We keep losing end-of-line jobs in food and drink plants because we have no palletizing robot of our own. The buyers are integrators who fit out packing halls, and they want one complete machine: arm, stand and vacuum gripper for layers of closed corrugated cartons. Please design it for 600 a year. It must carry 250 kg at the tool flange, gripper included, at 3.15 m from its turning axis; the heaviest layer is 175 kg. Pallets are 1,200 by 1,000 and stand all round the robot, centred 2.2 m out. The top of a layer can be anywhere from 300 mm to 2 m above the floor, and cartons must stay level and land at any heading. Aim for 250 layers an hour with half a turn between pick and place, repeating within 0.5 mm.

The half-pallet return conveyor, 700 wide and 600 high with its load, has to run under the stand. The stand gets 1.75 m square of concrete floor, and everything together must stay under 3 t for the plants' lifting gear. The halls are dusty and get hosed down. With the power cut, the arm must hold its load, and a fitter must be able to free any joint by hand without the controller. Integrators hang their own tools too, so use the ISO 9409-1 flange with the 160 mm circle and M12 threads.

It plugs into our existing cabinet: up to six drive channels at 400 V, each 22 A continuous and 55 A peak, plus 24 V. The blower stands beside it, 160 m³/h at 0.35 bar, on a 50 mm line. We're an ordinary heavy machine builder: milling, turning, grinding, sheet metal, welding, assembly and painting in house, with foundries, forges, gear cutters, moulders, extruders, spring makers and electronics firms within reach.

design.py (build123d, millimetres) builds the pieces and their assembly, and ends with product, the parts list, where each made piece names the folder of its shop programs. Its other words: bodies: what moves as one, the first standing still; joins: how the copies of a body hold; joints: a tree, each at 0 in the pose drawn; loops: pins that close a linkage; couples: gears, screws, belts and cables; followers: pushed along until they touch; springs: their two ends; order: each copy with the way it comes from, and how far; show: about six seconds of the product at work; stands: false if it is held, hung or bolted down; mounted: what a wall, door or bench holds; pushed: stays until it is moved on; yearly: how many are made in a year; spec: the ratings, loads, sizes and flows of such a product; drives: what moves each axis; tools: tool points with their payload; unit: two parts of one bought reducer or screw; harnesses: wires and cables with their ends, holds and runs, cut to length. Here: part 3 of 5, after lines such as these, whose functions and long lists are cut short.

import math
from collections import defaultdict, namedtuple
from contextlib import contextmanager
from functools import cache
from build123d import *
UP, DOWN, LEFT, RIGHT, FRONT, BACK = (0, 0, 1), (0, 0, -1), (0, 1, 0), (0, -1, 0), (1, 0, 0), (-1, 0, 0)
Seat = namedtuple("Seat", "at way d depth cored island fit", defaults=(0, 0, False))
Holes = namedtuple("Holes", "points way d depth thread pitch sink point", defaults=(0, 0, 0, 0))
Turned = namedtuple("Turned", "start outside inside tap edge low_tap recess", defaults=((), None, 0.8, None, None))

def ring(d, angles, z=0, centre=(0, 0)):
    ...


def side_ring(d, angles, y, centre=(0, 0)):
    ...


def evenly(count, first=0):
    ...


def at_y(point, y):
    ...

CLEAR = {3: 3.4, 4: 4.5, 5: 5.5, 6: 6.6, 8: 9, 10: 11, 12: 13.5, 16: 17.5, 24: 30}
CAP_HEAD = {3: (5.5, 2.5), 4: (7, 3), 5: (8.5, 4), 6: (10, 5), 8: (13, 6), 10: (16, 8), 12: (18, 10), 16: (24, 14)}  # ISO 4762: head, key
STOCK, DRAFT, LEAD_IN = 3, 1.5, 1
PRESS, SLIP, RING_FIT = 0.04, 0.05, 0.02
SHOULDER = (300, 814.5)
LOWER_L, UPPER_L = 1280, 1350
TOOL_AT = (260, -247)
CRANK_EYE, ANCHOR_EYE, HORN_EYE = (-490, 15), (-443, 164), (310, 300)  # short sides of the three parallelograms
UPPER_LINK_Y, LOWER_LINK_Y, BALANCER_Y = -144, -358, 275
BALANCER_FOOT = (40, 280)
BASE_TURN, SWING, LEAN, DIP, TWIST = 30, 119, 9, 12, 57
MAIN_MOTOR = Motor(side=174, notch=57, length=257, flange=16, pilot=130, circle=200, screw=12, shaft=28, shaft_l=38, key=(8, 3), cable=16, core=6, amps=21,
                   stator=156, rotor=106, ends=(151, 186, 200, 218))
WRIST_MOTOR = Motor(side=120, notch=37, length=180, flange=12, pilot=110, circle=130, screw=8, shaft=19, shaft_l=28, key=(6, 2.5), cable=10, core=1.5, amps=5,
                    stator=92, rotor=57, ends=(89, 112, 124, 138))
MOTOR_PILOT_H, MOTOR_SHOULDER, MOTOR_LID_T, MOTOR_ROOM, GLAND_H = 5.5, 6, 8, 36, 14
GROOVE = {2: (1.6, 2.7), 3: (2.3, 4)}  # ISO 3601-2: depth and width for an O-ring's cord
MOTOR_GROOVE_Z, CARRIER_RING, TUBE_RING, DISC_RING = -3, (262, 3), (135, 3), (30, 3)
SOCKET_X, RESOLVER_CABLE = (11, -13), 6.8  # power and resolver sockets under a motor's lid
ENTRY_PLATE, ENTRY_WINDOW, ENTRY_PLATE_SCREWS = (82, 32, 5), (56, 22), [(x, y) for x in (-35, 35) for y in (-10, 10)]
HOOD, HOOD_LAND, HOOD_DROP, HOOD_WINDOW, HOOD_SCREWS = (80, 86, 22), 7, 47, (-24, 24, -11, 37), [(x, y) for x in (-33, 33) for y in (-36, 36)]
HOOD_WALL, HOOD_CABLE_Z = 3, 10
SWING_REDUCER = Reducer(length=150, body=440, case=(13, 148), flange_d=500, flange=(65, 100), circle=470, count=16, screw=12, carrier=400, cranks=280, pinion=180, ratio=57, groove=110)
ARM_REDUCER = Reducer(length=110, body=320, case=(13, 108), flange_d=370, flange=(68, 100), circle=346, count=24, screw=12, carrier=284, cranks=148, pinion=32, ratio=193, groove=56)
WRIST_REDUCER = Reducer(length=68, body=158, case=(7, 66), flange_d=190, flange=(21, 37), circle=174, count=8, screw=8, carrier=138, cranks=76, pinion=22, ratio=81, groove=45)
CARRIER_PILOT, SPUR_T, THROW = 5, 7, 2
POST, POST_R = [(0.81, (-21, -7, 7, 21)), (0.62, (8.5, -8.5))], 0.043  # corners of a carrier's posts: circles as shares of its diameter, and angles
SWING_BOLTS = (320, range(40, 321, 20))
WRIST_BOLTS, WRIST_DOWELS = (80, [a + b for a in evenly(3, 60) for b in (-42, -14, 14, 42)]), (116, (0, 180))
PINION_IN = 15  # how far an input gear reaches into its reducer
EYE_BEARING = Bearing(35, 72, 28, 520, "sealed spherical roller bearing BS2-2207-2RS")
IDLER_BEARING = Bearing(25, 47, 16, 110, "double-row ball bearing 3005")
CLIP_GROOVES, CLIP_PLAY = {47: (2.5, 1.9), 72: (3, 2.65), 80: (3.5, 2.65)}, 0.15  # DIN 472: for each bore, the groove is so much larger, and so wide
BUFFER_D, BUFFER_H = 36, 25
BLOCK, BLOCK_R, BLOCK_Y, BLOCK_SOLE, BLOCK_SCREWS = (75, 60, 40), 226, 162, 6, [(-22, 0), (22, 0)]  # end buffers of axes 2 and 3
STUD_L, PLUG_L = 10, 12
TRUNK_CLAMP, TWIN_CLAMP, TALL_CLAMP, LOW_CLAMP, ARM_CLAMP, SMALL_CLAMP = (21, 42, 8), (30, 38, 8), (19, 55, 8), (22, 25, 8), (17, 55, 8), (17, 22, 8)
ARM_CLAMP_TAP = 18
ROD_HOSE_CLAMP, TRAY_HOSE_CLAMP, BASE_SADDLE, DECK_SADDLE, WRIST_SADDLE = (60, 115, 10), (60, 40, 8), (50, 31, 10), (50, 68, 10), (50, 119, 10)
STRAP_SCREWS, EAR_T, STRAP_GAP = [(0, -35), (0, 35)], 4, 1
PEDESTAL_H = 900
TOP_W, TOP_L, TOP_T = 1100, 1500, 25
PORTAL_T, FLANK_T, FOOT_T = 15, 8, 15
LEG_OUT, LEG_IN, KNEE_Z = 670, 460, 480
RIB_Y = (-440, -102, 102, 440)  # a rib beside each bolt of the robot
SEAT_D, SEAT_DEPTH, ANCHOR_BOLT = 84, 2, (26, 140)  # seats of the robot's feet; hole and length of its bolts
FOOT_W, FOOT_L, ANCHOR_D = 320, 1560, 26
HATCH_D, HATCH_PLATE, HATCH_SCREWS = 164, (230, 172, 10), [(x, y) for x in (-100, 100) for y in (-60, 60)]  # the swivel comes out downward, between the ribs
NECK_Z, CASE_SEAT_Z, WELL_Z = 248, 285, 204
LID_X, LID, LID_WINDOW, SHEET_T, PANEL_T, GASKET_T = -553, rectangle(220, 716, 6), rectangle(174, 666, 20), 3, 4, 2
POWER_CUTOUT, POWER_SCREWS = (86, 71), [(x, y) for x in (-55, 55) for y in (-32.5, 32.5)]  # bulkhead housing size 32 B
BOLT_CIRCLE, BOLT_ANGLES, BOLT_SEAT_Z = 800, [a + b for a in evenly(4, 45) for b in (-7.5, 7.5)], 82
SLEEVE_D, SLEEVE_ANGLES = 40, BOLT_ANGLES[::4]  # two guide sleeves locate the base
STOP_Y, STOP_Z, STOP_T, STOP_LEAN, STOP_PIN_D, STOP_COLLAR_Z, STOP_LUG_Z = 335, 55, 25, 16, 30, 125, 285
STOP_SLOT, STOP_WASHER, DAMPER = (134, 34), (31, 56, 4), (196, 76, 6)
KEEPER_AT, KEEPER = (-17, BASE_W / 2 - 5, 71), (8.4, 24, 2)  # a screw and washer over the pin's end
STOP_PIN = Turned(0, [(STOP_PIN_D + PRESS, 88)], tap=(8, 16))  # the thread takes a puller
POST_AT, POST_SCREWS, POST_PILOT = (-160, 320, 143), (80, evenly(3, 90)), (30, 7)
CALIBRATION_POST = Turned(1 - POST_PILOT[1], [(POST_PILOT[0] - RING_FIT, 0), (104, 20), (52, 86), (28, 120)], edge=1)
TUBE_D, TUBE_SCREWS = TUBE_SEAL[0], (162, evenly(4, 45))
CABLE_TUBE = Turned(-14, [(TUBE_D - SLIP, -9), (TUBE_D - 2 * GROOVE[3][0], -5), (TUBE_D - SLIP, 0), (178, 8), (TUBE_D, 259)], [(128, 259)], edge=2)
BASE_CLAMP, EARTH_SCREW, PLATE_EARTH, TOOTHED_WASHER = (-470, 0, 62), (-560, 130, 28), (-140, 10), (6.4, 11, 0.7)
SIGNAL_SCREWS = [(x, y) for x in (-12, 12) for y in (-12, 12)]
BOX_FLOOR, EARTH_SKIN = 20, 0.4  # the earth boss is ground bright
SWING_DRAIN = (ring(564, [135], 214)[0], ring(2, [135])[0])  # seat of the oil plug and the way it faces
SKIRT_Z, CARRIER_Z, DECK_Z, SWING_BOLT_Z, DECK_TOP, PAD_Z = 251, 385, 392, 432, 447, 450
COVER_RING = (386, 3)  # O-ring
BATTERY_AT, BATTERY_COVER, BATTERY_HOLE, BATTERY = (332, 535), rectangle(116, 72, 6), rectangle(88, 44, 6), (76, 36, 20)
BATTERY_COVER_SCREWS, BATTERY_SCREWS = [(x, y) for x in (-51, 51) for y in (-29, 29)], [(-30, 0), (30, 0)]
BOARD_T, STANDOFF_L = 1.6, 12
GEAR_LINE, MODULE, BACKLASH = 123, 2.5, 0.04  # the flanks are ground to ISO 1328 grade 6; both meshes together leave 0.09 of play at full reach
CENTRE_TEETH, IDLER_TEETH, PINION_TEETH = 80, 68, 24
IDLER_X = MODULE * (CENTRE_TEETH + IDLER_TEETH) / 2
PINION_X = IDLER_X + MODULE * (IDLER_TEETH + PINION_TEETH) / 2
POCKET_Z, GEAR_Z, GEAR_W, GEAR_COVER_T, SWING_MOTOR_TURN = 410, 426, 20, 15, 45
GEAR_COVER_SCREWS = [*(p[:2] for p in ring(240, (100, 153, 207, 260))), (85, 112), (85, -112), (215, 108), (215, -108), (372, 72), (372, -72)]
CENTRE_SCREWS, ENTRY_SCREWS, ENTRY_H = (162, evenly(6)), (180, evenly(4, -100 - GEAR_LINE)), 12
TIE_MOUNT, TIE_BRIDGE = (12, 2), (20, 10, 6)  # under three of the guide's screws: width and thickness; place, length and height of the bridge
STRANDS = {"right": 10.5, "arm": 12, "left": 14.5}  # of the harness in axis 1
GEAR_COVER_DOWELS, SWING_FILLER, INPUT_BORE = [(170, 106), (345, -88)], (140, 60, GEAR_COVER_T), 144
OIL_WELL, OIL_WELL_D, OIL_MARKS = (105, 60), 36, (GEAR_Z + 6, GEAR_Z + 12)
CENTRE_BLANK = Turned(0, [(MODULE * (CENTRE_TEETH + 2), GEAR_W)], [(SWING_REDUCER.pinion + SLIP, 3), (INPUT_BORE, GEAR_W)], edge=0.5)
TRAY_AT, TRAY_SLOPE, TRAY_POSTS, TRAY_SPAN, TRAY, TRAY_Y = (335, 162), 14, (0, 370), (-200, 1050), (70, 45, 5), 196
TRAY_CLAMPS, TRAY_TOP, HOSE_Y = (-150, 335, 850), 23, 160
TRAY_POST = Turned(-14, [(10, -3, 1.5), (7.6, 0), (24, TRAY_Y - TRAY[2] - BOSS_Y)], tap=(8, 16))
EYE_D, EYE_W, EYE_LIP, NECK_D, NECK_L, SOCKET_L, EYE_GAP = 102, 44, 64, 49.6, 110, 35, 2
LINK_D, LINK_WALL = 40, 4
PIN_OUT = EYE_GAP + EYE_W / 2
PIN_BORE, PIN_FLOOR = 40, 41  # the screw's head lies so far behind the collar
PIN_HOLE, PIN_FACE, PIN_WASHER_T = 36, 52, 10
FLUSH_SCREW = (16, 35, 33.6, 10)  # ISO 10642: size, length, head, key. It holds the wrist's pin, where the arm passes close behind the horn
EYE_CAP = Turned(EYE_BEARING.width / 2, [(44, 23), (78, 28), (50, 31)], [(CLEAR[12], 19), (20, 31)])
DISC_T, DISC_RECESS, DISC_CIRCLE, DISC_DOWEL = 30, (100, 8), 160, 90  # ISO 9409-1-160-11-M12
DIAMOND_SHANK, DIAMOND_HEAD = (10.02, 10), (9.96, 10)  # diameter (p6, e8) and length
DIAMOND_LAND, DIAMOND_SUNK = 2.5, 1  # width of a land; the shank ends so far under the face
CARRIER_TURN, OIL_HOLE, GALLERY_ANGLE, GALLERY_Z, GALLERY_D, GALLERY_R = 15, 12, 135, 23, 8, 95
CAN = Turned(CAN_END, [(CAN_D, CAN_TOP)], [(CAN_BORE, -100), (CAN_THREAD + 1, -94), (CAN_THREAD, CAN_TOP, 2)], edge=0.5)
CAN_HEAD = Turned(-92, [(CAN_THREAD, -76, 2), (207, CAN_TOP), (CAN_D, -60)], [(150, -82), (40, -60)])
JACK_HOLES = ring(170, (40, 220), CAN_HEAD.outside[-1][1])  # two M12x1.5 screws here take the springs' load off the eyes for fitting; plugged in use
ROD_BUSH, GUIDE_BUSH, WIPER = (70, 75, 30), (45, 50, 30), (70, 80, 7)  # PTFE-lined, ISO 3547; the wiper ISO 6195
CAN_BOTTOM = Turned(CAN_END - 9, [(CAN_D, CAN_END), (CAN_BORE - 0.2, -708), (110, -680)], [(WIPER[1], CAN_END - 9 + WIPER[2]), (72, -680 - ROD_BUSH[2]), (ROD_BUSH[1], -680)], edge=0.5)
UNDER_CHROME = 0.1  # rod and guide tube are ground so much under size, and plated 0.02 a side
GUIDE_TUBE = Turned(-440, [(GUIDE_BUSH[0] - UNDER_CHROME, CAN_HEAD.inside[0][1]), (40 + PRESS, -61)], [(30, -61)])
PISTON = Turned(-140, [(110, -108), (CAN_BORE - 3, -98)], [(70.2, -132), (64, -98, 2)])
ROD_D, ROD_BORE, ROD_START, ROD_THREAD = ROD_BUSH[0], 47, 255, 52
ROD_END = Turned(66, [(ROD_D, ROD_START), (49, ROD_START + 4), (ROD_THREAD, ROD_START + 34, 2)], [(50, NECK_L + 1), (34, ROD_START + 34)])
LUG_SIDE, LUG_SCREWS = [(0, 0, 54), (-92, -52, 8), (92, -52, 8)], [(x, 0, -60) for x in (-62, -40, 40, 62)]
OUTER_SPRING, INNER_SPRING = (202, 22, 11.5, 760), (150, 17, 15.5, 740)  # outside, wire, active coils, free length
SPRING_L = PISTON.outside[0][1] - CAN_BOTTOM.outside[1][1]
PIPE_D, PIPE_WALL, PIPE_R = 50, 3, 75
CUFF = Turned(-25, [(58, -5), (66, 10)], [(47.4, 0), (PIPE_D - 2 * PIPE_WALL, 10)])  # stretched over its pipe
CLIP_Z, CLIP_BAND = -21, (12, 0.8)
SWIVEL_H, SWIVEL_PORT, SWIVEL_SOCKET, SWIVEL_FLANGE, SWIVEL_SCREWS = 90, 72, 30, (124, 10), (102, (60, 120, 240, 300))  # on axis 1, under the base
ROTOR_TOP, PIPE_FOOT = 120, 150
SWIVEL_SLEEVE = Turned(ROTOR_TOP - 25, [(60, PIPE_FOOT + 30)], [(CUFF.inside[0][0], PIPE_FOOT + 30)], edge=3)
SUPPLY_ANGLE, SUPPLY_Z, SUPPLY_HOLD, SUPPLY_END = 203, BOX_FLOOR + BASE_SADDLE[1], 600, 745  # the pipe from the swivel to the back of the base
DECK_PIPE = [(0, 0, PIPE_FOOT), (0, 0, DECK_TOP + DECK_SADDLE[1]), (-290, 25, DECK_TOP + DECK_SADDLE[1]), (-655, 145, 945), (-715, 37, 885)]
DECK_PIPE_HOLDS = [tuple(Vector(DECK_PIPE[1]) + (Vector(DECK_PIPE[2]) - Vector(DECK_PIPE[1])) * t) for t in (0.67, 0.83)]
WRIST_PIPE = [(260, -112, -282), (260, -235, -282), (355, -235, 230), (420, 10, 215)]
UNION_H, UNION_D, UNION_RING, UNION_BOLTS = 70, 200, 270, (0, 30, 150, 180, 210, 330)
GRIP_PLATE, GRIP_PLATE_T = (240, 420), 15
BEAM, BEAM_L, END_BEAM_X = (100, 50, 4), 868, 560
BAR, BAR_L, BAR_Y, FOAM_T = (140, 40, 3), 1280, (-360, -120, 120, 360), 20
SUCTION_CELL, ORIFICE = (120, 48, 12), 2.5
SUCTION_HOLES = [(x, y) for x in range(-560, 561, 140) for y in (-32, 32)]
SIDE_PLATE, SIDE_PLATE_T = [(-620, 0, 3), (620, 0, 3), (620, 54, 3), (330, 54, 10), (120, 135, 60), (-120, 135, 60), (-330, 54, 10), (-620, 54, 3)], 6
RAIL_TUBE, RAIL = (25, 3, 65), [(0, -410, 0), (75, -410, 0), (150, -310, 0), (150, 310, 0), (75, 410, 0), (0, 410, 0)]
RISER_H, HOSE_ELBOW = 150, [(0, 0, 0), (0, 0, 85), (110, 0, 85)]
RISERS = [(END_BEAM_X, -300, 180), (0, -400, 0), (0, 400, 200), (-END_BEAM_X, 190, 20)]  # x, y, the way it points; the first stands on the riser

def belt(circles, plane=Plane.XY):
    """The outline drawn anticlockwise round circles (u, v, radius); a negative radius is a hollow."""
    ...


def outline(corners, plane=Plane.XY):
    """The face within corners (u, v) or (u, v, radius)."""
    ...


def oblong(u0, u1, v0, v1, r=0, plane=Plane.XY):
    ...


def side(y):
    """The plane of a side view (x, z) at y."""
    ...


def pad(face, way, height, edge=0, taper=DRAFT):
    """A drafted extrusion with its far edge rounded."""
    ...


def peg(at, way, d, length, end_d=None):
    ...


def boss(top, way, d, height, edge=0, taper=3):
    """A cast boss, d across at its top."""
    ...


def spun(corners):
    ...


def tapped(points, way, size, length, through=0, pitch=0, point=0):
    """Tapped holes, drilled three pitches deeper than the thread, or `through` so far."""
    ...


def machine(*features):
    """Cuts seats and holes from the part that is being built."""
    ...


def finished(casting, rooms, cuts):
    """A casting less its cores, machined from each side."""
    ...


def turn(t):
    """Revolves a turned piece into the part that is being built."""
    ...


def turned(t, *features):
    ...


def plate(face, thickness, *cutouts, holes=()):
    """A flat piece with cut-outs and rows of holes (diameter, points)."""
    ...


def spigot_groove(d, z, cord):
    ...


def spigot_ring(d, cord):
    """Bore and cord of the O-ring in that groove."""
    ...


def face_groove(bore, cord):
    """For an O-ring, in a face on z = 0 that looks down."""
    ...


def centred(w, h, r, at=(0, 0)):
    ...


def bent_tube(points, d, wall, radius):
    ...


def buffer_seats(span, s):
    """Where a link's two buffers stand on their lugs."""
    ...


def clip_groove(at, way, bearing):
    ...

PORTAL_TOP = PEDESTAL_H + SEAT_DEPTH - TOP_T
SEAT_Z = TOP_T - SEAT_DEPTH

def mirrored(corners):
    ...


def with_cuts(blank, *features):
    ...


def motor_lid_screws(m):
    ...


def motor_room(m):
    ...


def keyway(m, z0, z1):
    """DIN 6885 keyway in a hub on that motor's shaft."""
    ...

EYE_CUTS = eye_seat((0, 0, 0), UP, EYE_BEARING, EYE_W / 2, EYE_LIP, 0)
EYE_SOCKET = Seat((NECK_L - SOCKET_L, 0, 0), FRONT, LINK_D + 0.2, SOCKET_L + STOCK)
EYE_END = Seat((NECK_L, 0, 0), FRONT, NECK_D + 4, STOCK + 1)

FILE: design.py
def link_eye_forging():
    r, half = EYE_D / 2, EYE_W / 2
    with BuildPart() as p:
        revolve(outline([(0, -half), (r - 2, -half, 4), (r, 0), (r - 2, half, 4), (0, half)], Plane.XZ), Axis.Z)
        revolve(outline([(30, 0), (30, 19), (50, 19, 10), (62, NECK_D / 2, 6), (NECK_L + 5, NECK_D / 2), (NECK_L + 5, 0)]), Axis.X)
        extrude(outline([(NECK_L + 3.5, 0), (NECK_L + 0.5, -30), (NECK_L + 9, -30), (NECK_L + 9, 30), (NECK_L + 0.5, 30)], Plane.XZ), 30, both=True, mode=Mode.SUBTRACT)
    return p.part


def make_link_eye():
    return finished(link_eye_forging(), [clip_groove((0, 0, 0), UP, EYE_BEARING)], {"top": EYE_CUTS, "neck": [EYE_END, EYE_SOCKET]})


def link_tube(centres):
    start = NECK_L - SOCKET_L + 1  # short of the socket's floor, so that the welding jig sets the eyes' distance
    with BuildPart() as p:
        with BuildSketch(Plane.XY.offset(start)):
            Circle(LINK_D / 2)
            Circle(LINK_D / 2 - LINK_WALL, mode=Mode.SUBTRACT)
        extrude(amount=centres - 2 * start)
    return p.part


def make_lower_link_tube():
    return link_tube(LOWER_L)


def make_upper_link_tube():
    return link_tube(UPPER_L)


# ---- Balancer
BALANCER_L = round(LOWER_L - math.hypot(*BALANCER_FOOT), 1)  # between its eyes, at the shortest
ROD_SHOULDER, ROD_TOP = BALANCER_L + PISTON.inside[0][1], BALANCER_L + PISTON.outside[-1][1]
PISTON_ROD = Turned(ROD_START, [(ROD_D - UNDER_CHROME, ROD_SHOULDER), (61, ROD_SHOULDER + 4), (64, ROD_TOP, 2)],
                    [(ROD_THREAD, ROD_START + 36, 2), (ROD_THREAD + 1, ROD_START + 42), (ROD_BORE, ROD_TOP - GUIDE_BUSH[2]), (GUIDE_BUSH[1], ROD_TOP)], edge=0.5)
CAN_HEAD_HOLES = [Holes(LUG_SCREWS, UP, CLEAR[12], 23), tapped(JACK_HOLES, UP, 12, 33, 33, 1.5)]
LUG_THREADS = tapped([(x, z, 0) for x, _, z in LUG_SCREWS], RIGHT, 12, 21)


def make_balancer_tube():
    return turned(CAN)


def make_balancer_head():
    return turned(CAN_HEAD, *CAN_HEAD_HOLES)


def make_balancer_bottom():
    return turned(CAN_BOTTOM)


def make_rod_end():
    return turned(ROD_END)


def make_guide_tube():
    return turned(GUIDE_TUBE)


def make_piston():
    return turned(PISTON)


def make_piston_rod():
    return turned(PISTON_ROD)


def balancer_lug_casting():
    with BuildPart() as p:
        add([pad(belt([LUG_SIDE[0], *((u, v - STOCK, r) for u, v, r in LUG_SIDE[1:])]), way, EYE_W / 2, 4, 2) for way in (UP, DOWN)])
    return p.part


LUG_SOLE = Seat((0, LUG_SCREWS[0][2], 0), RIGHT, 210, STOCK)


def make_balancer_lug():
    return finished(balancer_lug_casting(), [clip_groove((0, 0, 0), UP, EYE_BEARING)], {"top": EYE_CUTS, "sole": [LUG_SOLE, LUG_THREADS]})


def coil_spring(outer, wire, *_):
    with BuildPart() as p:
        with BuildSketch():
            Circle(outer / 2)
            Circle(outer / 2 - wire, mode=Mode.SUBTRACT)
        extrude(amount=SPRING_L)
    return p.part


def make_outer_spring():
    return coil_spring(*OUTER_SPRING)


def make_inner_spring():
    return coil_spring(*INNER_SPRING)


# ---- Suction line
TRAY_HOLES = [Holes([(u, 0, TRAY_TOP) for u in TRAY_POSTS], RIGHT, CLEAR[8], TRAY[2] + 1), tapped([(u, TRAY_Y - HOSE_Y, 0) for u in TRAY_CLAMPS], DOWN, 8, TRAY[2] + 1, TRAY[2] + 1)]


def make_supply_pipe():
    return ring_part(PORT_D, PIPE_D, SWIVEL_PORT - SWIVEL_SOCKET, SUPPLY_END)


def make_deck_pipe():
    return bent_tube(DECK_PIPE, PIPE_D, PIPE_WALL, PIPE_R)


def make_wrist_pipe():
    return bent_tube(WRIST_PIPE, PIPE_D, PIPE_WALL, PIPE_R)


def make_hose_tray():
    wide, high, wall = TRAY
    with BuildPart() as p:
        corners = [(0, 0), (wide, 0), (wide, wall), (wall, wall), (wall, high), (0, high)]
        extrude(outline(corners, Plane.YZ.offset(TRAY_SPAN[0])), TRAY_SPAN[1] - TRAY_SPAN[0], dir=FRONT)
        machine(*TRAY_HOLES)
    return p.part


def make_tray_post():
    return turned(TRAY_POST)


# ---- Gripper: a welded aluminium frame whose hollow beams carry the vacuum from the middle beam, through hoses and end beams, to the bars
PORT_D = PIPE_D - 2 * PIPE_WALL
MIDDLE_BEAM_HOLES = [Holes([(0, y, BEAM[1]) for y in (RISERS[1][1], 0, RISERS[2][1])], UP, PORT_D, BEAM[2] + 1)]
BAR_HOLES = [Holes([(x, 0, BAR[1]) for x in (-END_BEAM_X, END_BEAM_X)], UP, 30, BAR[2] + 1), Holes([(*at, 0) for at in SUCTION_HOLES], DOWN, ORIFICE, BAR[2] + 1)]


def end_beam_holes(riser):
    return [Holes([(0, riser[1], BEAM[1])], UP, PORT_D, BEAM[2] + 1), Holes([(0, y, 0) for y in BAR_Y], DOWN, 30, BEAM[2] + 1)]


def box_beam(section, length, plane, holes):
    wide, high, wall = section
    with BuildPart() as p:
        with BuildSketch(plane), Locations((0, high / 2)):
            Rectangle(wide, high)
            Rectangle(wide - 2 * wall, high - 2 * wall, mode=Mode.SUBTRACT)
        extrude(amount=length / 2, both=True)
        machine(*holes)
    return p.part


def make_middle_beam():
    return box_beam(BEAM, BEAM_L, Plane.XZ, MIDDLE_BEAM_HOLES)


def make_front_beam():
    return box_beam(BEAM, BEAM_L, Plane.XZ, end_beam_holes(RISERS[0]))


def make_rear_beam():
    return box_beam(BEAM, BEAM_L, Plane.XZ, end_beam_holes(RISERS[3]))


def make_suction_bar():
    return box_beam(BAR, BAR_L, Plane.YZ, BAR_HOLES)


def make_bar_end():
    return plate(centred(BAR[0] - 2, BAR[1] - 2, 1), SHEET_T)


def make_foam_pad():
    return plate(centred(BAR_L, BAR[0], 5), FOAM_T, *(centred(*SUCTION_CELL, at) for at in SUCTION_HOLES))


def make_side_plate():
    return plate(outline(SIDE_PLATE), SIDE_PLATE_T)


def make_gripper_plate():
    return plate(centred(*GRIP_PLATE, 30), GRIP_PLATE_T, holes=[(CLEAR[12], ring(DISC_CIRCLE, UNION_BOLTS)), (PORT_D, [(0, 0)])])


def make_guard_rail():
    return bent_tube(RAIL, *RAIL_TUBE)


def make_riser():
    return ring_part(PORT_D, PIPE_D, 0, RISER_H)


def make_hose_elbow():
    return bent_tube(HOSE_ELBOW, PIPE_D, PIPE_WALL, PIPE_R)


# ---- Bought: servo motors, standing on their flange with the shaft down
def ring_part(bore, d, z0, z1):
    with BuildPart() as p:
        with BuildSketch(Plane.XY.offset(z0)):
            Circle(d / 2)
            Circle(bore / 2, mode=Mode.SUBTRACT)
        extrude(amount=z1 - z0)
    return p.part


def entry_seat(m):
    """The face on a motor's side that takes its cable entry."""
    y, drop = (m.side / 2, MOTOR_ROOM / 2) if m is MAIN_MOTOR else (m.side / 2 + HOOD_LAND, HOOD_DROP)
    return Plane(origin=(0, -y, m.length - drop), x_dir=FRONT, z_dir=RIGHT)


def entry_holes(m):
    return Holes([tuple(entry_seat(m).from_local_coords(at)) for at in (ENTRY_PLATE_SCREWS if m is MAIN_MOTOR else HOOD_SCREWS)], RIGHT, 4, 10)


def make_motor_housing(m):
    half, n, socket_z, seat = m.side / 2, m.notch, m.length - MOTOR_ROOM / 2, entry_seat(m)
    bore, (stator, brake, _, resolver) = m.stator, m.ends
    section = outline(mirrored([(n, -half, 9), (n, -n, 8), (half, -n, 9), (half, n, 9), (n, n, 8), (n, half, 9)]))
    seam = plate(centred(m.side + 2, m.side + 2, 0), 1, Face(section.outer_wire().offset_2d(-0.8)))
    with BuildPart() as p:
        extrude(section, m.length, dir=UP)
        add([Pos(0, 0, z) * seam for z in (2 * m.flange, stator - 4)], mode=Mode.SUBTRACT)  # where the end shields meet the stator
        with BuildSketch():
            Rectangle(m.side, m.side)
            Circle(m.circle / 2 + m.screw + 1, mode=Mode.INTERSECT)
        extrude(amount=m.flange)
        add(peg((0, 0, 0), DOWN, m.pilot, MOTOR_PILOT_H))
        add(spun([(0, -9), (m.shaft / 2 + 4, -9), (m.shaft / 2 + 4, 2), (m.shaft + 7, 2), (m.shaft + 7, m.flange), (bore / 2, m.flange), (bore / 2, brake), (m.shaft + 7, brake), (m.shaft + 7, resolver), (0, resolver)]), mode=Mode.SUBTRACT)
        add(spigot_groove(m.pilot, MOTOR_GROOVE_Z, 2), mode=Mode.SUBTRACT)
        if m is MAIN_MOTOR:
            extrude(seat * centred(*ENTRY_WINDOW, 3), 8, dir=LEFT, mode=Mode.SUBTRACT)
        else:
            extrude(seat * centred(*HOOD[:2], 6), HOOD_LAND + 9, dir=LEFT)
            extrude(oblong(*HOOD_WINDOW, 4, seat), HOOD_LAND + 14, dir=LEFT, mode=Mode.SUBTRACT)
        # connection room under the lid, with the sockets facing the window
        extrude(outline(motor_room(m), Plane.XY.offset(m.length)), MOTOR_ROOM, dir=DOWN, mode=Mode.SUBTRACT)
        for x, (pitch, columns, deep) in zip(SOCKET_X, ((7.9, 3, 8) if m is MAIN_MOTOR else (5.7, 3, 11), (3, 5, 6))):  # Powerpole or Mega-Fit 2x3, Micro-Fit 2x5
            with Locations(Plane.XZ.shift_origin((x, 0, socket_z)).offset(22 - half)), GridLocations(pitch, pitch, columns, 2):
                Box(0.8 * pitch, 0.8 * pitch, 2 * deep, mode=Mode.SUBTRACT)
        machine(Holes(ring(m.circle, evenly(4, 45), m.flange), UP, CLEAR[m.screw], m.flange + 1), entry_holes(m), Holes([(*at, m.length) for at in motor_lid_screws(m)], UP, 6, 12))
    return p.part


def make_cable_entry():
    """Its halves and their seals are one solid"""
    glands = list(zip(SOCKET_X, (MAIN_MOTOR.cable, RESOLVER_CABLE)))
    with BuildPart() as p:
        add(plate(centred(*ENTRY_PLATE[:2], 4), ENTRY_PLATE[2], holes=[(CLEAR[4], ENTRY_PLATE_SCREWS)]))
        add(pad(centred(ENTRY_WINDOW[0], ENTRY_PLATE[1] - 2, 4), UP, 10, 2, 0))
        add([peg((x, 0, 0), UP, cable + 8, GLAND_H) for x, cable in glands])
        machine(*(Holes([(x, 0, GLAND_H)], UP, cable + 0.2, GLAND_H + 1) for x, cable in glands))
    return p.part


def make_cable_hood():
    """The cables leave it downward. Its halves and their seals are one solid"""
    (wide, high, deep), glands = HOOD, list(zip(SOCKET_X, (WRIST_MOTOR.cable, RESOLVER_CABLE)))
    floor, mouth = (GLAND_H - high) / 2, -(GLAND_H + high) / 2
    with BuildPart() as p:
        add(pad(centred(wide, high, 6), UP, deep, 3, 0))
        add([peg((x, mouth, HOOD_CABLE_Z), LEFT, cable + 8, GLAND_H) for x, cable in glands])
        extrude(oblong(*HOOD_WINDOW[:2], floor, HOOD_WINDOW[3], 4), deep - HOOD_WALL, dir=UP, mode=Mode.SUBTRACT)
        machine(Holes([(*at, deep) for at in HOOD_SCREWS], UP, CLEAR[4], deep + 1), *(Holes([(x, mouth, HOOD_CABLE_Z)], RIGHT, cable + 0.2, GLAND_H + 1) for x, cable in glands))
    return p.part


def make_motor_stator(m):
    return ring_part(m.rotor + 1, m.stator, m.flange + 6, m.ends[0])


def make_motor_brake(m):
    stator, brake, *_ = m.ends
    return ring_part(m.shaft + 7.4, m.stator - 8, stator + 6, brake)


def make_motor_resolver(m):
    *_, bearing, resolver = m.ends
    return ring_part(m.shaft + 7.6, 2 * m.shaft + 14, bearing + 2, resolver)


def make_motor_bearing(m):
    return ring_part(m.shaft + 7 + SLIP, 2 * m.shaft + 14, 0, m.flange - 2)


def make_motor_rotor(m):
    stator, *_, resolver = m.ends
    with BuildPart() as p:
        turn(Turned(-m.shaft_l, [(m.shaft, -MOTOR_SHOULDER), (m.shaft + 7, m.flange + SLIP), (m.shaft + 14, m.flange + 10), (m.rotor, stator - 4), (m.shaft + 7, resolver - 0.1)], edge=0.5))
        with Locations((m.shaft / 2, 0, -(m.shaft_l + MOTOR_SHOULDER) / 2)):
            Box(2 * m.key[1], m.key[0], m.shaft_l - MOTOR_SHOULDER - 4)
        machine(Holes([(0, 0, -m.shaft_l)], DOWN, 8, 20))
    return p.part


# ---- Bought: two-stage cycloidal reducers, the output face on z = 0; their teeth are not drawn
def reducer_levels(r):
    """Bore of the case, where the discs begin and end, and the width of a main bearing."""
    flange = round(0.3 * r.length)
    return (r.body + r.carrier) / 2, flange, r.length - flange, round(0.4 * flange)


def carrier_posts(r, grow=0):
    return [belt([(x, y, POST_R * r.carrier + grow) for share, angles in POST for x, y, _ in ring(share * r.carrier, [a + b for b in angles])]) for a in evenly(3, 60)]


def make_reducer_case(r):
    bore, low, high, _ = reducer_levels(r)
    case = Turned(r.case[0], [(r.body, r.flange[0]), (r.flange_d, r.flange[1]), (r.body, r.case[1])], [(bore, low), (r.carrier - 4, high), (bore, r.case[1])])
    with BuildPart() as p:
        turn(case)
        add(spigot_groove(r.body, r.groove, 3), mode=Mode.SUBTRACT)
        machine(Holes(ring(r.circle, evenly(r.count), r.flange[1]), UP, CLEAR[r.screw], r.flange[1] - r.flange[0] + 1))
    return p.part


def make_reducer_carrier(r, *output_face):
    _, low, high, wide = reducer_levels(r)
    with BuildPart() as p:
        turn(Turned(0, [(r.carrier, low - wide - SLIP), (0.9 * r.carrier, low)], [(r.pinion + 0.2, low)] * (r is SWING_REDUCER)))
        turn(Turned(high, [(0.9 * r.carrier, high + wide + SLIP), (r.carrier, r.length)], [(r.pinion + 0.2, r.length)]))
        extrude([Pos(0, 0, low) * post for post in carrier_posts(r)], high - low, dir=UP)
        machine(Holes(ring(r.cranks, evenly(3), r.length), UP, 0.07 * r.carrier, r.length - low + 3), *output_face)
    return p.part


WRIST_OUTPUT = [Holes(ring(*WRIST_BOLTS), DOWN, 10, 17), Holes(ring(*WRIST_DOWELS), DOWN, 10 + RING_FIT, 10), Holes([(0, 0, 0)], DOWN, OIL_HOLE, 21), face_groove(*DISC_RING)]


def make_reducer_disc(r):
    _, low, high, _ = reducer_levels(r)
    return plate(Face(Wire.make_circle(r.carrier / 2 - 2.2)), (high - low) / 2 - 1, *carrier_posts(r, THROW), holes=[(0.13 * r.carrier, ring(r.cranks, evenly(3))), (r.pinion + 2 * THROW, [(0, 0)])])


def make_reducer_crankshaft(r):
    _, low, high, _ = reducer_levels(r)
    journal = 0.07 * r.carrier
    return turned(Turned(low - 3, [(journal, low + 0.5), (0.13 * r.carrier, high - 0.5), (journal, r.length + 1), (r.cranks - r.pinion - 0.4, r.length + 1 + SPUR_T)], edge=0.5))


def make_reducer_bearing(r):
    bore, _, _, wide = reducer_levels(r)
    return ring_part(0.9 * r.carrier + SLIP, bore, 0, wide)


def make_reducer_seal(r):
    bore, low, _, wide = reducer_levels(r)
    return ring_part(r.carrier - 0.15 * (bore - r.carrier), bore, r.case[0] + 1, low - wide - 0.5)  # its lip presses on the carrier


def make_input_gear(r, m, motor_z):
    """The pinion, with a keyed hub for the motor's shaft, bored through for the centre screw."""
    top, floor = motor_z - MOTOR_SHOULDER, motor_z - m.shaft_l - 1
    with BuildPart() as p:
        turn(Turned(r.length - PINION_IN, [(r.pinion, r.length + 1.2 + SPUR_T), (m.shaft + 22, top)]))
        machine(Holes([(0, 0, top)], UP, m.shaft, top - floor), Holes([(0, 0, floor)], UP, CLEAR[8], floor))
        add(keyway(m, floor, top), mode=Mode.SUBTRACT)
    return p.part


INPUT_END = CARRIER_Z - GEAR_Z - CENTRE_BLANK.inside[0][1]


def make_hollow_input():
    end = SWING_REDUCER.length + 1 + SPUR_T
    return turned(Turned(INPUT_END, [(SWING_REDUCER.pinion, end)], [(INPUT_BORE, end)]), Holes(ring(*CENTRE_SCREWS, INPUT_END), DOWN, 6, 14))


# ---- Bought: bearings, seals and fasteners
def raceway(b, gap):
    middle, rise = (b.bore + b.d) / 4 + gap, (b.d - b.bore) / 10
    return [(middle, -b.width / 2), (middle + rise, -b.width / 4), (middle + rise, b.width / 4), (middle, b.width / 2)]


def make_inner_ring(b):
    """With its rollers, as one band."""
    with BuildPart() as p:
        revolve(outline([(b.bore / 2, b.width / 2, 1), (b.bore / 2, -b.width / 2, 1), *raceway(b, 0)], Plane.XZ), Axis.Z)
    return p.part

def make_outer_ring(b):
    with BuildPart() as p:
        revolve(outline([(b.d / 2, b.width / 2, 1), (b.d / 2, -b.width / 2, 1), *raceway(b, SLIP)], Plane.XZ), Axis.Z)
    return p.part


def make_seal(bore, d, width):
    with BuildPart() as p:
        revolve(outline([(bore / 2, 0), (bore / 2 + 2, 0), (bore / 2 + 3, width - 2), (d / 2 - 2, width - 2), (d / 2 - 2, 0), (d / 2, 0), (d / 2, width), (bore / 2 + 1, width), (bore / 2, 1)], Plane.XZ), Axis.Z)
    return p.part


def make_locknut(thread, _, d, height):
    with BuildPart() as p:
        turn(Turned(0, [(d, height)], [(thread, height)]))
        with PolarLocations(d / 2, 4):
            Box(5, 6, 3 * height, mode=Mode.SUBTRACT)
    return p.part


def make_circlip(b):
    groove = CLIP_GROOVES[b.d]
    return plate(Face(Wire.make_circle((b.d + groove[0]) / 2)), groove[1] - CLIP_PLAY, oblong(0, b.d, -7, 7), holes=[(0.89 * b.d, [(0, 0)])])


def make_bush(bore, d, length):
    return ring_part(bore, d + PRESS, 0, length)


def make_washer(bore, d, thickness):
    return ring_part(bore, d, 0, thickness)


O_RINGS = {"Cover": COVER_RING, "Carrier": CARRIER_RING, "Tube": TUBE_RING, "Disc": DISC_RING, "Motor": spigot_ring(MAIN_MOTOR.pilot, 2), "Wrist motor": spigot_ring(WRIST_MOTOR.pilot, 2),
           "Swing reducer": spigot_ring(SWING_REDUCER.body, 3), "Arm reducer": spigot_ring(ARM_REDUCER.body, 3), "Wrist reducer": spigot_ring(WRIST_REDUCER.body, 3)}


def make_o_ring(bore, cord):
    with BuildPart() as p:
        Torus((bore + cord) / 2, cord / 2)
    return p.part


def socket_screw(size, length, head_d, head_h, key):
    with BuildPart() as p:
        revolve(outline([(0, -length), (size / 2 - 0.5, -length), (size / 2, 0.5 - length), (size / 2, 0), (head_d / 2, 0), (head_d / 2, 0.9 * head_h), (head_d / 2 - 0.1 * head_h, head_h), (0, head_h)], Plane.XZ), Axis.Z)
        with BuildSketch(Plane.XY.offset(head_h)):
            RegularPolygon(key / 2, 6, major_radius=False)
        extrude(amount=-0.55 * size, mode=Mode.SUBTRACT)
    return p.part


def make_screw(size, length):
    return socket_screw(size, length, CAP_HEAD[size][0], size, CAP_HEAD[size][1])


def make_flush_screw():
    size, length, head_d, key = FLUSH_SCREW
    with BuildPart() as p:
        revolve(outline([(0, -length), (size / 2 - 0.5, -length), (size / 2, 0.5 - length), (size / 2, (size - head_d) / 2), (head_d / 2, 0), (0, 0)], Plane.XZ), Axis.Z)
        with BuildSketch():
            RegularPolygon(key / 2, 6, major_radius=False)
        extrude(amount=-0.3 * size, mode=Mode.SUBTRACT)
    return p.part


def make_oil_plug():
    return socket_screw(12, PLUG_L, 17, 4.5, 6)


def make_blanking_screw():
    return socket_screw(10, STUD_L, 16, 3, 6)


def make_breather():
    """A groove at each mark of its dipstick; the air passes beside the stick, and out through a membrane under the cap."""
    marks = [step for z in OIL_MARKS for step in ((4, z - PAD_Z - GEAR_COVER_T - 0.5), (3, z - PAD_Z - GEAR_COVER_T + 0.5))]
    with BuildPart() as p:
        turn(Turned(marks[0][1] - 8, [*marks, (4, -PLUG_L), (12, 0), (14, 12), (20, 20)], edge=0.3))
        with BuildSketch():
            RegularPolygon(8.5, 6, major_radius=False)
        extrude(amount=7)
        machine(Holes([(3.5, 0, -PLUG_L)], DOWN, 2, PLUG_L + 11), Holes([(7, 0, 9.5)], FRONT, 2.5, 6))
    return p.part


def make_drain_coupling():
    return turned(Turned(-PLUG_L, [(12, 0), (23, 14), (38, 26), (30, 40), (36, 48)]))


def make_base_bolt():
    with BuildPart() as p:
        with BuildSketch():
            RegularPolygon(18, 6, major_radius=False)
        extrude(amount=15)
        add(peg((0, 0, 0), DOWN, 24, ANCHOR_BOLT[1]))
    return p.part


def make_nut(size, across, height):
    with BuildPart() as p:
        with BuildSketch():
            RegularPolygon(across / 2, 6, major_radius=False)
            Circle(size / 2, mode=Mode.SUBTRACT)
        extrude(amount=height)
    return p.part


def make_dowel(d, length):
    return turned(Turned(0, [(d, length)]))


def make_diamond_pin():
    """The head stands on z = 0, with its lands toward y."""
    (shank, shank_l), (head, head_l), half = DIAMOND_SHANK, DIAMOND_HEAD, DIAMOND_LAND / 2
    land = math.sqrt(head ** 2 / 4 - half ** 2)
    with BuildPart() as p:
        revolve(outline([(0, -shank_l), (shank / 2 - 0.5, -shank_l), (shank / 2, 1 - shank_l), (shank / 2, 0), (head / 2, 0), (head / 2, head_l - 2), (head / 2 - 1, head_l), (0, head_l)], Plane.XZ), Axis.Z)
        with BuildSketch():  # four flats, at 30 degrees to the line through the lands
            add(outline([(half, land), (half + land * math.tan(math.radians(30)), 0), (half, -land), (half, -head), (head, -head), (head, head), (half, head)]))
            mirror(about=Plane.YZ)
        extrude(amount=head_l, dir=UP, mode=Mode.SUBTRACT)
    return p.part


def make_buffer():
    return turned(Turned(-STUD_L, [(8, 0), (BUFFER_D, BUFFER_H)], edge=1))


def make_stop_buffer():
    long, wide, high = BLOCK
    soles = [(*at, BLOCK_SOLE) for at in BLOCK_SCREWS]
    return with_cuts(pad(centred(long, wide, 6), UP, high, 4, 0), *(Seat(at, UP, 15, high - BLOCK_SOLE) for at in soles), Holes(soles, UP, CLEAR[8], BLOCK_SOLE + 1))


def make_clamp(bore, stand, thread):
    """It closes round a line that runs along x."""
    wide = 14 if bore < 40 else 24
    with BuildPart() as p:
        add([peg((0, 0, 0), DOWN, thread, STUD_L), peg((0, 0, 0), UP, thread + 5, stand - bore / 2), peg((-wide / 2, 0, stand), FRONT, bore + 9, wide)])
        with Locations((0, 0, stand)):
            Box(wide - 2, 1.3 * bore + 14, 2 * EAR_T)
        add(peg((-wide, 0, stand), FRONT, bore, 2 * wide), mode=Mode.SUBTRACT)
    return p.part


def make_tie_mount():
    (width, thickness), (middle, length, height) = TIE_MOUNT, TIE_BRIDGE
    with BuildPart() as p:
        extrude(oblong(-width / 2, width / 2, -width / 2, middle + length / 2), thickness)
        with Locations((0, middle, height / 2)):
            Box(width, length, height)
            Box(width - 2 * thickness, length, height - 2 * thickness, mode=Mode.SUBTRACT)
        Hole(CLEAR[6] / 2)
    return p.part


def make_arm_clamp():
    """Its foot is tapped for a screw from outside the arm."""
    with BuildPart() as p:
        add([make_clamp(*ARM_CLAMP), peg((0, 0, 0), UP, 18, ARM_CLAMP_TAP + 4)])
        split(bisect_by=Plane.XY)
        machine(Holes([(0, 0, 0)], DOWN, ARM_CLAMP[2], ARM_CLAMP_TAP))
    return p.part


def clamp_half(size, keep, hole):
    with BuildPart() as p:
        add(make_clamp(*size))
        split(bisect_by=Plane.XY.offset(size[1] + STRAP_GAP * (keep == Keep.TOP)), keep=keep)
        machine(Holes([(*at, size[1] + EAR_T) for at in STRAP_SCREWS], UP, hole, 2 * EAR_T + 1))
    return p.part


def make_saddle(size):
    return clamp_half(size, Keep.BOTTOM, 4)


def make_pipe_strap():
    return clamp_half(DECK_SADDLE, Keep.TOP, CLEAR[4])


def make_gland(thread, holes, cables):
    with BuildPart() as p:
        turn(Turned(-10, [(thread, 0), (thread + 3, 20)], edge=1))
        with BuildSketch():
            RegularPolygon(thread / 2 + 2.5, 6, major_radius=False)
        extrude(amount=6)
        for at, cable in zip(holes, cables):
            with Locations(at):
                Hole(cable / 2 + 0.1)
    return p.part


def make_power_socket():
    with BuildPart() as p:
        add(plate(centred(124, 90, 6), 4, holes=[(CLEAR[5], POWER_SCREWS)]))
        extrude(centred(94, 80, 5), 28, dir=UP)
        extrude(centred(POWER_CUTOUT[0] - 1, POWER_CUTOUT[1] - 1, 3), 20, dir=DOWN)
        extrude(Pos(0, 0, 14) * centred(84, 70, 3), 14, dir=UP, mode=Mode.SUBTRACT)
    return p.part


def make_signal_socket():
    with BuildPart() as p:
        add(plate(centred(32, 32, 3), 3, holes=[(CLEAR[3], SIGNAL_SCREWS)]))
        turn(Turned(-20, [(20, 0), (23, 22)]))
        machine(Holes([(0, 0, 22)], UP, 18, 12))
    return p.part


def make_brake_button():
    with BuildPart() as p:
        extrude(centred(12, 12, 1), 7, dir=DOWN)
        add(boss((0, 0, -STANDOFF_L), DOWN, 7, 6, 1, 0))
    return p.part


def make_battery():
    return with_cuts(plate(centred(*BATTERY[:2], 6), BATTERY[2]), Holes([(*at, 0) for at in BATTERY_SCREWS], DOWN, 4, 7))


def make_hose_cuff():
    return turned(CUFF)


def make_hose_clip():
    (wide, thick), d = CLIP_BAND, CUFF.outside[0][0]
    with BuildPart() as p:
        add(peg((0, 0, 0), UP, d + 2 * thick, wide))
        add(peg((d / 2 + 4, -12, wide / 2), LEFT, 10, 24))  # worm housing
        Hole(d / 2 - 0.2)
    return p.part


def make_swivel_body():
    """An elbow on a flange, with a sealed socket for the supply pipe."""
    port = (SWIVEL_PORT, 0, SUPPLY_Z)
    with BuildPart() as p:
        turn(Turned(-SEAT_Z, [(SWIVEL_FLANGE[0], SWIVEL_FLANGE[1] - SEAT_Z), (80, SWIVEL_H)], edge=1))
        add(peg(port, BACK, 62, SWIVEL_PORT))
        machine(Holes([port], FRONT, PIPE_D, SWIVEL_SOCKET), Holes([port], FRONT, PORT_D, SWIVEL_PORT), Holes([(0, 0, SWIVEL_H)], UP, 56.1, SWIVEL_H - SUPPLY_Z + PIPE_D / 2),
                Holes(ring(*SWIVEL_SCREWS, SWIVEL_FLANGE[1] - SEAT_Z), UP, CLEAR[8], SWIVEL_FLANGE[1] + 1))
    return p.part


def make_swivel_rotor():
    return turned(Turned(SWIVEL_H - 15, [(56, SWIVEL_H + 0.1), (64, SWIVEL_SLEEVE.start), (PIPE_D, ROTOR_TOP)], [(PORT_D, ROTOR_TOP)]))


def make_union_rotor():
    """Bolted between tool disc and gripper; the air passes from its waist to its foot."""
    with BuildPart() as p:
        turn(Turned(-UNION_H, [(UNION_D, 0), (DISC_RECESS[0] - SLIP, 6)]))
        machine(Holes(ring(DISC_CIRCLE, UNION_BOLTS), UP, CLEAR[12], UNION_H + 1), Holes(ring(DISC_CIRCLE, [DISC_DOWEL]), UP, 10 + SLIP, 10),
                Holes([(0, 0, -UNION_H)], DOWN, 60, 56), Holes([(0, UNION_D / 2, -UNION_H / 2)], LEFT, 40, UNION_D + 1))
    return p.part


def make_union_ring():
    port = (0, -UNION_RING / 2, -UNION_H / 2)
    body = Turned(4 - UNION_H, [(UNION_RING, -4)], [(UNION_D + 0.1, -57), (UNION_D + 20, -13), (UNION_D + 0.1, -4)])
    return turned(body, Holes([port], RIGHT, PIPE_D - 2 * PRESS, UNION_RING / 2 + WRIST_PIPE[0][1]), Holes([port], RIGHT, PORT_D - 2, 34))


# ---- Where the links stand
BASE = Pos(0, 0, PEDESTAL_H) * Rot(0, 0, BASE_TURN)
FRAME = BASE * Rot(0, 0, SWING)
GEARS = FRAME * Rot(0, 0, GEAR_LINE)
AXIS_2 = FRAME * Pos(at_y(SHOULDER, 0))
LOWER, CRANK = AXIS_2 * Rot(0, LEAN, 0), AXIS_2 * Rot(0, DIP, 0)
ROD = CRANK * Pos(at_y(CRANK_EYE, 0)) * Rot(0, LEAN - DIP, 0)
ELBOW = LOWER * Pos(0, 0, LOWER_L) * Rot(0, -LEAN, 0)
UPPER = ELBOW * Rot(0, DIP, 0)
WRIST = UPPER * Pos(UPPER_L, 0, 0) * Rot(0, -DIP, 0)
FLANGE = WRIST * Pos(at_y(TOOL_AT, 0))
TOOL = FLANGE * Rot(0, 0, TWIST)
HOSE_TRAY = UPPER * Pos(at_y(TRAY_AT, 0)) * Rot(0, TRAY_SLOPE, 0)
BALANCER_TILT = math.degrees(math.atan2(LOWER_L * math.sin(math.radians(LEAN)) - BALANCER_FOOT[0], LOWER_L * math.cos(math.radians(LEAN)) - BALANCER_FOOT[1]))
BALANCER = ELBOW * Pos(0, BALANCER_Y, 0) * Rot(0, BALANCER_TILT, 0)
PLUNGER = AXIS_2 * Pos(at_y(BALANCER_FOOT, BALANCER_Y)) * Rot(0, BALANCER_TILT, 0)
LOWER_LINK = AXIS_2 * Pos(at_y(ANCHOR_EYE, LOWER_LINK_Y)) * Rot(0, LEAN, 0)
UPPER_LINK = ELBOW * Pos(at_y(HORN_EYE, UPPER_LINK_Y)) * Rot(0, DIP + 90, 0)
LEVER = BASE * Pos(0, STOP_Y, STOP_Z) * Rot(0, -STOP_LEAN, 0)


def facing(at, way, x=None):
    """The place at a point with its z along that way."""
    return Plane(origin=at, x_dir=x or (FRONT if abs(way[0]) < 1e-9 else RIGHT), z_dir=way).location


def point(place, at=(0, 0, 0)):
    return [round(v, 4) for v in (place * Pos(at)).position]


def heading(place, way=UP):
    return [round(v, 7) for v in ((place * Pos(way)).position - place.position).normalized()]


# ---- The copies, in the order of assembly. Studs, the balancer's threads and all screws but the earth screws go in with thread-locker, which also seals them
PLACES, BODIES, JOINS, STEPS = defaultdict(list), defaultdict(list), [], [[]]


def note(piece, body, *places):
    names = [f"{piece}-{len(PLACES[piece]) + k + 1}" for k in range(len(places))]
    PLACES[piece] += places
    BODIES[body] += names
    return names


def step(names, place, way=UP, travel=60, path=None):
    """One step of the order; way and path are in the axes of that place."""
    how = {"path": [[v * Vector(move).length for v in heading(place, move)] for move in path]} if path else {"from": heading(place, way), "travel": travel}
    STEPS[-1].append({"put": names, **(how if any("put" in s for s in STEPS[-1]) else {})})


def put(piece, body, *places, way=UP, travel=60, path=None, **joins):
    """Puts copies of a piece, each joined as named (press=..., weld=...), and gives the first one's name."""
    names = note(piece, body, *places)
    step(names, places[0], way, travel, path)
    JOINS.extend([name, other, how] for name in names for how, others in joins.items() for other in ([others] if isinstance(others, str) else others))
    return names[0]


@contextmanager
def aside(name, place, way=UP, travel=200, path=None):
    """What is put within is built on a bench, and then fitted as one."""
    STEPS.append([])
    yield
    steps = STEPS.pop()
    STEPS[-1].append({"group": name, "steps": steps})
    step(["@" + name], place, way, travel, path)


def screws(size, length, body, place, points, z=None, way=UP):
    return put(f"Screw M{size}x{length}", body, *(place * facing(at if z is None else (*at[:2], z), way) for at in points), travel=length + 10)


def bearing(kind, place, inner_body, outer_body, shaft=None, seat=None, way=UP, travel=60):
    """shaft, seat: the copies that its rings are pressed on and into."""
    inner, outer = note(f"{kind} inner ring", inner_body, place)[0], note(f"{kind} outer ring", outer_body, place)[0]
    step([inner, outer], place, way, travel)
    JOINS.extend([name, other, "press"] for name, other in ((inner, shaft), (outer, seat)) if other)
    return inner


def clamp(piece, size, body, place, seat, way, along, **how):
    """Puts a clamp, and gives the hold that it makes."""
    at = place * facing(seat, way, along)
    return {"by": put(piece, body, at, **{"travel": 25, **how}), "at": point(at, (0, 0, size[1])), "along": heading(at, FRONT)}


def arm_clamp(body, place, seat, way, along, wall, length, path):
    hold = clamp("Arm clamp", ARM_CLAMP, body, place, seat, way, along, path=path)
    screws(8, length, body, place * facing(seat, way), [(0, 0, -wall)], way=DOWN)
    return hold


def pipe(kind, saddle, body, place, seats, way, along, lay=None, **joins):
    """A pipe laid in saddles and strapped down. lay: the way it comes from, and how far."""
    places = [place * facing(seat, way, tuple(along)) for seat in seats]
    put(f"{kind} saddle", body, *places, travel=25)
    comes_from, travel = lay or (way, 40)
    name = put(f"{kind} pipe", body, place, way=comes_from, travel=travel, **joins)
    for at in places:
        put("Pipe strap", body, at * Pos(0, 0, saddle[1] - DECK_SADDLE[1]), travel=40, clamp=name)
        screws(4, 8, body, at, STRAP_SCREWS, saddle[1] + EAR_T)
    return name


def link_pin(body, place, casting, washer=0):
    put("Link pin", body, place, press=casting)
    if washer:
        put("Pin washer", body, place * facing((0, 0, -PIN_FLOOR), DOWN), travel=110)
    screws(16, 35 + washer, body, place, [(0, 0, -PIN_FLOOR - washer)], way=DOWN)


def diamond_pin(circle, angle, z, way, disc):
    """It is pressed into a face of the tool disc with its lands along the circle."""
    put("Diamond pin", "tool", TOOL * Rot(0, 0, angle) * facing((circle / 2, 0, z), way) * Pos(0, 0, -DIAMOND_SUNK), press=disc)


def stop_buffers(body, place, span, s):
    for seat in buffer_seats(span, s):
        put("Stop buffer", body, place * seat.location, travel=20)
        screws(8, 20, body, place * seat.location, BLOCK_SCREWS, BLOCK_SOLE)


def earth_point(place):
    """On bare metal, masked from the paint."""
    put("Toothed washer", "base", place, travel=10)
    return screws(6, 12, "base", place, [(0, 0, TOOTHED_WASHER[2])])


def motor(kind, m, place, body, rotor, pinion=None):
    """pinion: a reducer's kind, sizes and place, and the length of the centre screw that holds its input gear on the shaft."""
    names = [name for part in ("housing", "stator", "brake", "resolver") for name in note(f"{kind} {part}", body, place)]
    names += note(f"{kind} bearing", body, place * Pos(0, 0, 2), place * Pos(0, 0, m.ends[1])) + note(f"{kind} rotor", rotor, place)
    with aside(f"motor with {rotor}", place, UP, 110):
        step(names, place)
        put(f"{kind} O-ring", body, place * Pos(0, 0, MOTOR_GROOVE_Z), way=DOWN)
        if pinion:
            gearing, r, at, length = pinion
            put(f"{gearing} input gear", rotor, at, way=DOWN)
            screws(8, length, rotor, at, [(0, 0, r.length - PINION_IN)], way=DOWN)


def cable_entry(axis, piece, body, place, grip, inward, holes, thickness, length):
    """It is closed round a motor's two cables once they are plugged in. grip: y and z of its glands."""
    entry = put(piece, body, place, travel=10)
    screws(4, length, body, place, holes, thickness)
    for name, x in zip(("motor", "resolver"), SOCKET_X):
        HOLDS[f"{name} {axis} gland"] = {"by": entry, "at": point(place, (x, *grip)), "along": heading(place, inward), "after": entry}


def reducer(kind, r, place, case_body, carrier_body, turn_by):
    _, low, high, wide = reducer_levels(r)
    carrier = place * Rot(0, 0, turn_by)
    names = note(f"{kind} case", case_body, place) + note(f"{kind} seal", case_body, place) + note(f"{kind} main bearing", case_body, place * Pos(0, 0, low - wide), place * Pos(0, 0, high))
    names += note(f"{kind} carrier", carrier_body, carrier) + note(f"{kind} disc", carrier_body, carrier * Pos(0, 0, low + 0.5), carrier * Pos(0, 0, (low + high) / 2 + 0.5))
    names += note(f"{kind} crankshaft", carrier_body, *(carrier * Pos(at) for at in ring(r.cranks, evenly(3))))
    if r is SWING_REDUCER:
        names += note(f"{kind} input gear", "centre gear", carrier)
    with aside(f"{carrier_body} reducer", place, UP if r is ARM_REDUCER else DOWN, 300 if r is SWING_REDUCER else 160):
        step(names, place)
        put(f"{kind} O-ring", case_body, place * Pos(0, 0, r.groove), way=DOWN if r is ARM_REDUCER else UP, travel=100)
        put("Disc O-ring" if r is WRIST_REDUCER else "Carrier O-ring", carrier_body, place * Pos(0, 0, GROOVE[3][0] / 2), way=DOWN)
    return carrier


def eye_bearing(place, eye, eye_body, pin_body):
    bearing("Eye bearing", place, pin_body, eye_body, seat=eye)
    put("Eye circlip", eye_body, place * Pos(0, 0, EYE_BEARING.width / 2), travel=20, snap=eye)


def eye_cap(place, body):
    put("Eye cap", body, place, travel=20)
    screws(12, 25, body, place, [(0, 0, EYE_CAP.inside[0][1])])


HOLDS, HOSE_HOLDS, HOSE_ENDS = {}, {}, {}

# Pedestal, MAG fillet welds
foot_at = Pos(LEG_IN - 20 + FOOT_W / 2, 0, 0)
feet = [put("Pedestal foot", "base", foot_at)]
portals = [put("Portal plate", "base", side(y).location, way=LEFT, weld=feet) for y in (PORTAL_T - TOP_L / 2, TOP_L / 2)]
feet.append(put("Pedestal foot", "base", Rot(0, 0, 180) * foot_at, way=FRONT, travel=350, weld=portals))
flanks = [put("Pedestal flank", "base", Rot(0, 0, a), way=FRONT, travel=250, weld=[foot, *portals]) for a, foot in zip((0, 180), feet)]
with aside("table", Location()):
    table = put("Pedestal top", "base", Pos(0, 0, PORTAL_TOP), weld=portals + flanks)
    put("Pedestal rib", "base", *(side(y + PORTAL_T / 2).location for y in RIB_Y), way=RIGHT, weld=table)

# Base and axis 1
put("Guide sleeve", "base", *(BASE * Pos(at) for at in ring(BOLT_CIRCLE, SLEEVE_ANGLES)))
base = put("Base", "base", BASE, travel=160)
put("Base washer", "base", *(BASE * Pos(at) for at in ring(BOLT_CIRCLE, BOLT_ANGLES, BOLT_SEAT_Z)))
put("Base bolt", "base", *(BASE * Pos(at) for at in ring(BOLT_CIRCLE, BOLT_ANGLES, BOLT_SEAT_Z + 4)), travel=130)
put("Base washer", "base", *(BASE * facing(at, DOWN) for at in ring(BOLT_CIRCLE, BOLT_ANGLES, -SEAT_Z)), travel=40)
put("Base nut", "base", *(BASE * facing(at, DOWN) for at in ring(BOLT_CIRCLE, BOLT_ANGLES, -SEAT_Z - 4)), travel=40)  # 725 Nm
put("Stop lever", "stop lever", LEVER * side(STOP_T / 2).location, way=LEFT, travel=120)
put("Stop washer", "base", *(LEVER * side(y).location for y in (-STOP_T / 2 - 0.25, STOP_T / 2 + STOP_WASHER[2] + 0.25)), way=LEFT, travel=120)
put("Stop pin", "base", BASE * facing((0, KEEPER_AT[1] - STOP_PIN.outside[0][1], STOP_Z), LEFT), travel=100, press=base)
put("Keeper washer", "base", BASE * facing(KEEPER_AT, LEFT))
screws(8, 16, "base", BASE * facing(KEEPER_AT, LEFT), [(0, 0, KEEPER[2])])
put("Stop damper", "base", BASE * Pos(0, STOP_Y, STOP_COLLAR_Z), way=side_ring(2, [90 + STOP_LEAN], 0)[0], travel=260, glue=base)
put("Calibration post", "base", BASE * Pos(POST_AT), path=[(0, 0, 10), (0, 250, 0)])
screws(10, 35, "base", BASE * Pos(POST_AT), ring(*POST_SCREWS, CALIBRATION_POST.outside[1][1]))
HOLDS["base"] = clamp("Trunk clamp", TRUNK_CLAMP, "base", BASE, (*BASE_CLAMP[:2], BOX_FLOOR), UP, FRONT, path=[(0, 0, 15), (-60, 0, 0), (0, 0, 220)])
earth_screw = earth_point(BASE * Pos(EARTH_SCREW))
put("Oil plug", "base", BASE * facing(*SWING_DRAIN, UP), travel=20)
with aside("cable tube", BASE, travel=120):
    cable_tube = put("Cable tube", "base", BASE * Pos(0, 0, WELL_Z))
    put("Tube liner", "base", BASE * Pos(0, 0, WELL_Z), travel=300, press=cable_tube)
    put("Tube O-ring", "base", BASE * Pos(0, 0, WELL_Z + CABLE_TUBE.start / 2), way=DOWN)
screws(6, 16, "base", BASE, ring(*TUBE_SCREWS, WELL_Z + 8))
reducer("Swing reducer", SWING_REDUCER, BASE * facing((0, 0, CARRIER_Z), DOWN), "base", "frame", -SWING - GEAR_LINE)
screws(12, 60, "base", BASE, ring(SWING_REDUCER.circle, evenly(SWING_REDUCER.count), CARRIER_Z - SWING_REDUCER.flange[0]))
frame = put("Frame", "frame", FRAME, travel=250)
screws(16, 80, "frame", GEARS, ring(*SWING_BOLTS, SWING_BOLT_Z))
link_pin("frame", AXIS_2 * facing(at_y(ANCHOR_EYE, LOWER_LINK_Y + PIN_OUT), RIGHT), frame, PIN_WASHER_T)
link_pin("frame", AXIS_2 * facing(at_y(BALANCER_FOOT, BALANCER_Y - PIN_OUT), LEFT), frame, PIN_WASHER_T)
put("Centre gear", "centre gear", GEARS * Pos(0, 0, GEAR_Z))
screws(6, 16, "centre gear", GEARS, ring(*CENTRE_SCREWS, GEAR_Z + 12))
idler_pin = put("Idler pin", "frame", GEARS * Pos(IDLER_X, 0, POCKET_Z), press=frame)
with aside("idler", GEARS, travel=60):
    idler = put("Idler gear", "idler", GEARS * Pos(IDLER_X, 0, GEAR_Z) * Rot(0, 0, 180 / IDLER_TEETH))
    bearing("Idler bearing", GEARS * Pos(IDLER_X, 0, GEAR_Z + IDLER_BEARING.width / 2), "frame", "idler", idler_pin, idler, DOWN)
    put("Idler circlip", "idler", GEARS * facing((IDLER_X, 0, GEAR_Z), DOWN), travel=20, snap=idler)
put("Idler spacer", "frame", GEARS * Pos(IDLER_X, 0, POCKET_Z))
put("Dowel", "frame", *(GEARS * Pos(*at, PAD_Z - 11) for at in GEAR_COVER_DOWELS), press=frame)
gear_cover = put("Gear cover", "frame", GEARS * Pos(0, 0, PAD_Z))  # bedded in flange sealant
put("Oil plug", "frame", GEARS * Pos(0, 0, PAD_Z) * Pos(SWING_FILLER))
put("Breather", "frame", GEARS * Pos(*OIL_WELL, PAD_Z + GEAR_COVER_T))
screws(6, 25, "frame", GEARS, GEAR_COVER_SCREWS, PAD_Z + GEAR_COVER_T)
put("Tube seal", "frame", GEARS * Pos(0, 0, PAD_Z + 1), press=gear_cover)
MOTORS = [GEARS * Pos(PINION_X, 0, PAD_Z + GEAR_COVER_T) * Rot(0, 0, SWING_MOTOR_TURN)]
with aside("swing motor", GEARS, travel=80):
    motor("Motor", MAIN_MOTOR, MOTORS[0], "frame", "swing rotor")
    pinion_at = MOTORS[0] * Pos(0, 0, GEAR_Z - PAD_Z - GEAR_COVER_T)
    put("Swing pinion", "swing rotor", pinion_at, way=DOWN)
    put("Pinion washer", "swing rotor", pinion_at * Pos(0, 0, -3), way=DOWN)
    screws(8, 20, "swing rotor", pinion_at, [(0, 0, -3)], way=DOWN)
screws(12, 30, "frame", MOTORS[0], ring(MAIN_MOTOR.circle, evenly(4, 45), MAIN_MOTOR.flange))
put("Cable guide", "frame", GEARS * Pos(0, 0, PAD_Z + GEAR_COVER_T))
GUIDE_SEATS = [GEARS * Rot(0, 0, angle) * Pos(ENTRY_SCREWS[0] / 2, 0, PAD_Z + GEAR_COVER_T + ENTRY_H) for angle in ENTRY_SCREWS[1]]
for (strand, d), seat in zip(STRANDS.items(), GUIDE_SEATS):
    HOLDS[f"{strand} tie"] = {"tie": put("Tie mount", "frame", seat), "at": point(seat, (0, TIE_BRIDGE[0], TIE_BRIDGE[2] + d / 2)), "along": heading(seat, FRONT)}
    screws(6, 25, "frame", seat, [(0, 0, TIE_MOUNT[1])])
screws(6, 25, "frame", GUIDE_SEATS[-1], [(0, 0, 0)])
deck_pipe = pipe("Deck", DECK_SADDLE, "frame", FRAME, [(x, y, DECK_TOP) for x, y, _ in DECK_PIPE_HOLDS], UP, Vector(DECK_PIPE[2]) - Vector(DECK_PIPE[1]), (UP, 400))
# To change the swivel, the supply pipe is drawn back from the connector box, and the plate is let down
SUPPLY, HATCH = BASE * Rot(0, 0, SUPPLY_ANGLE), Pos(0, 0, PORTAL_TOP - HATCH_PLATE[2])
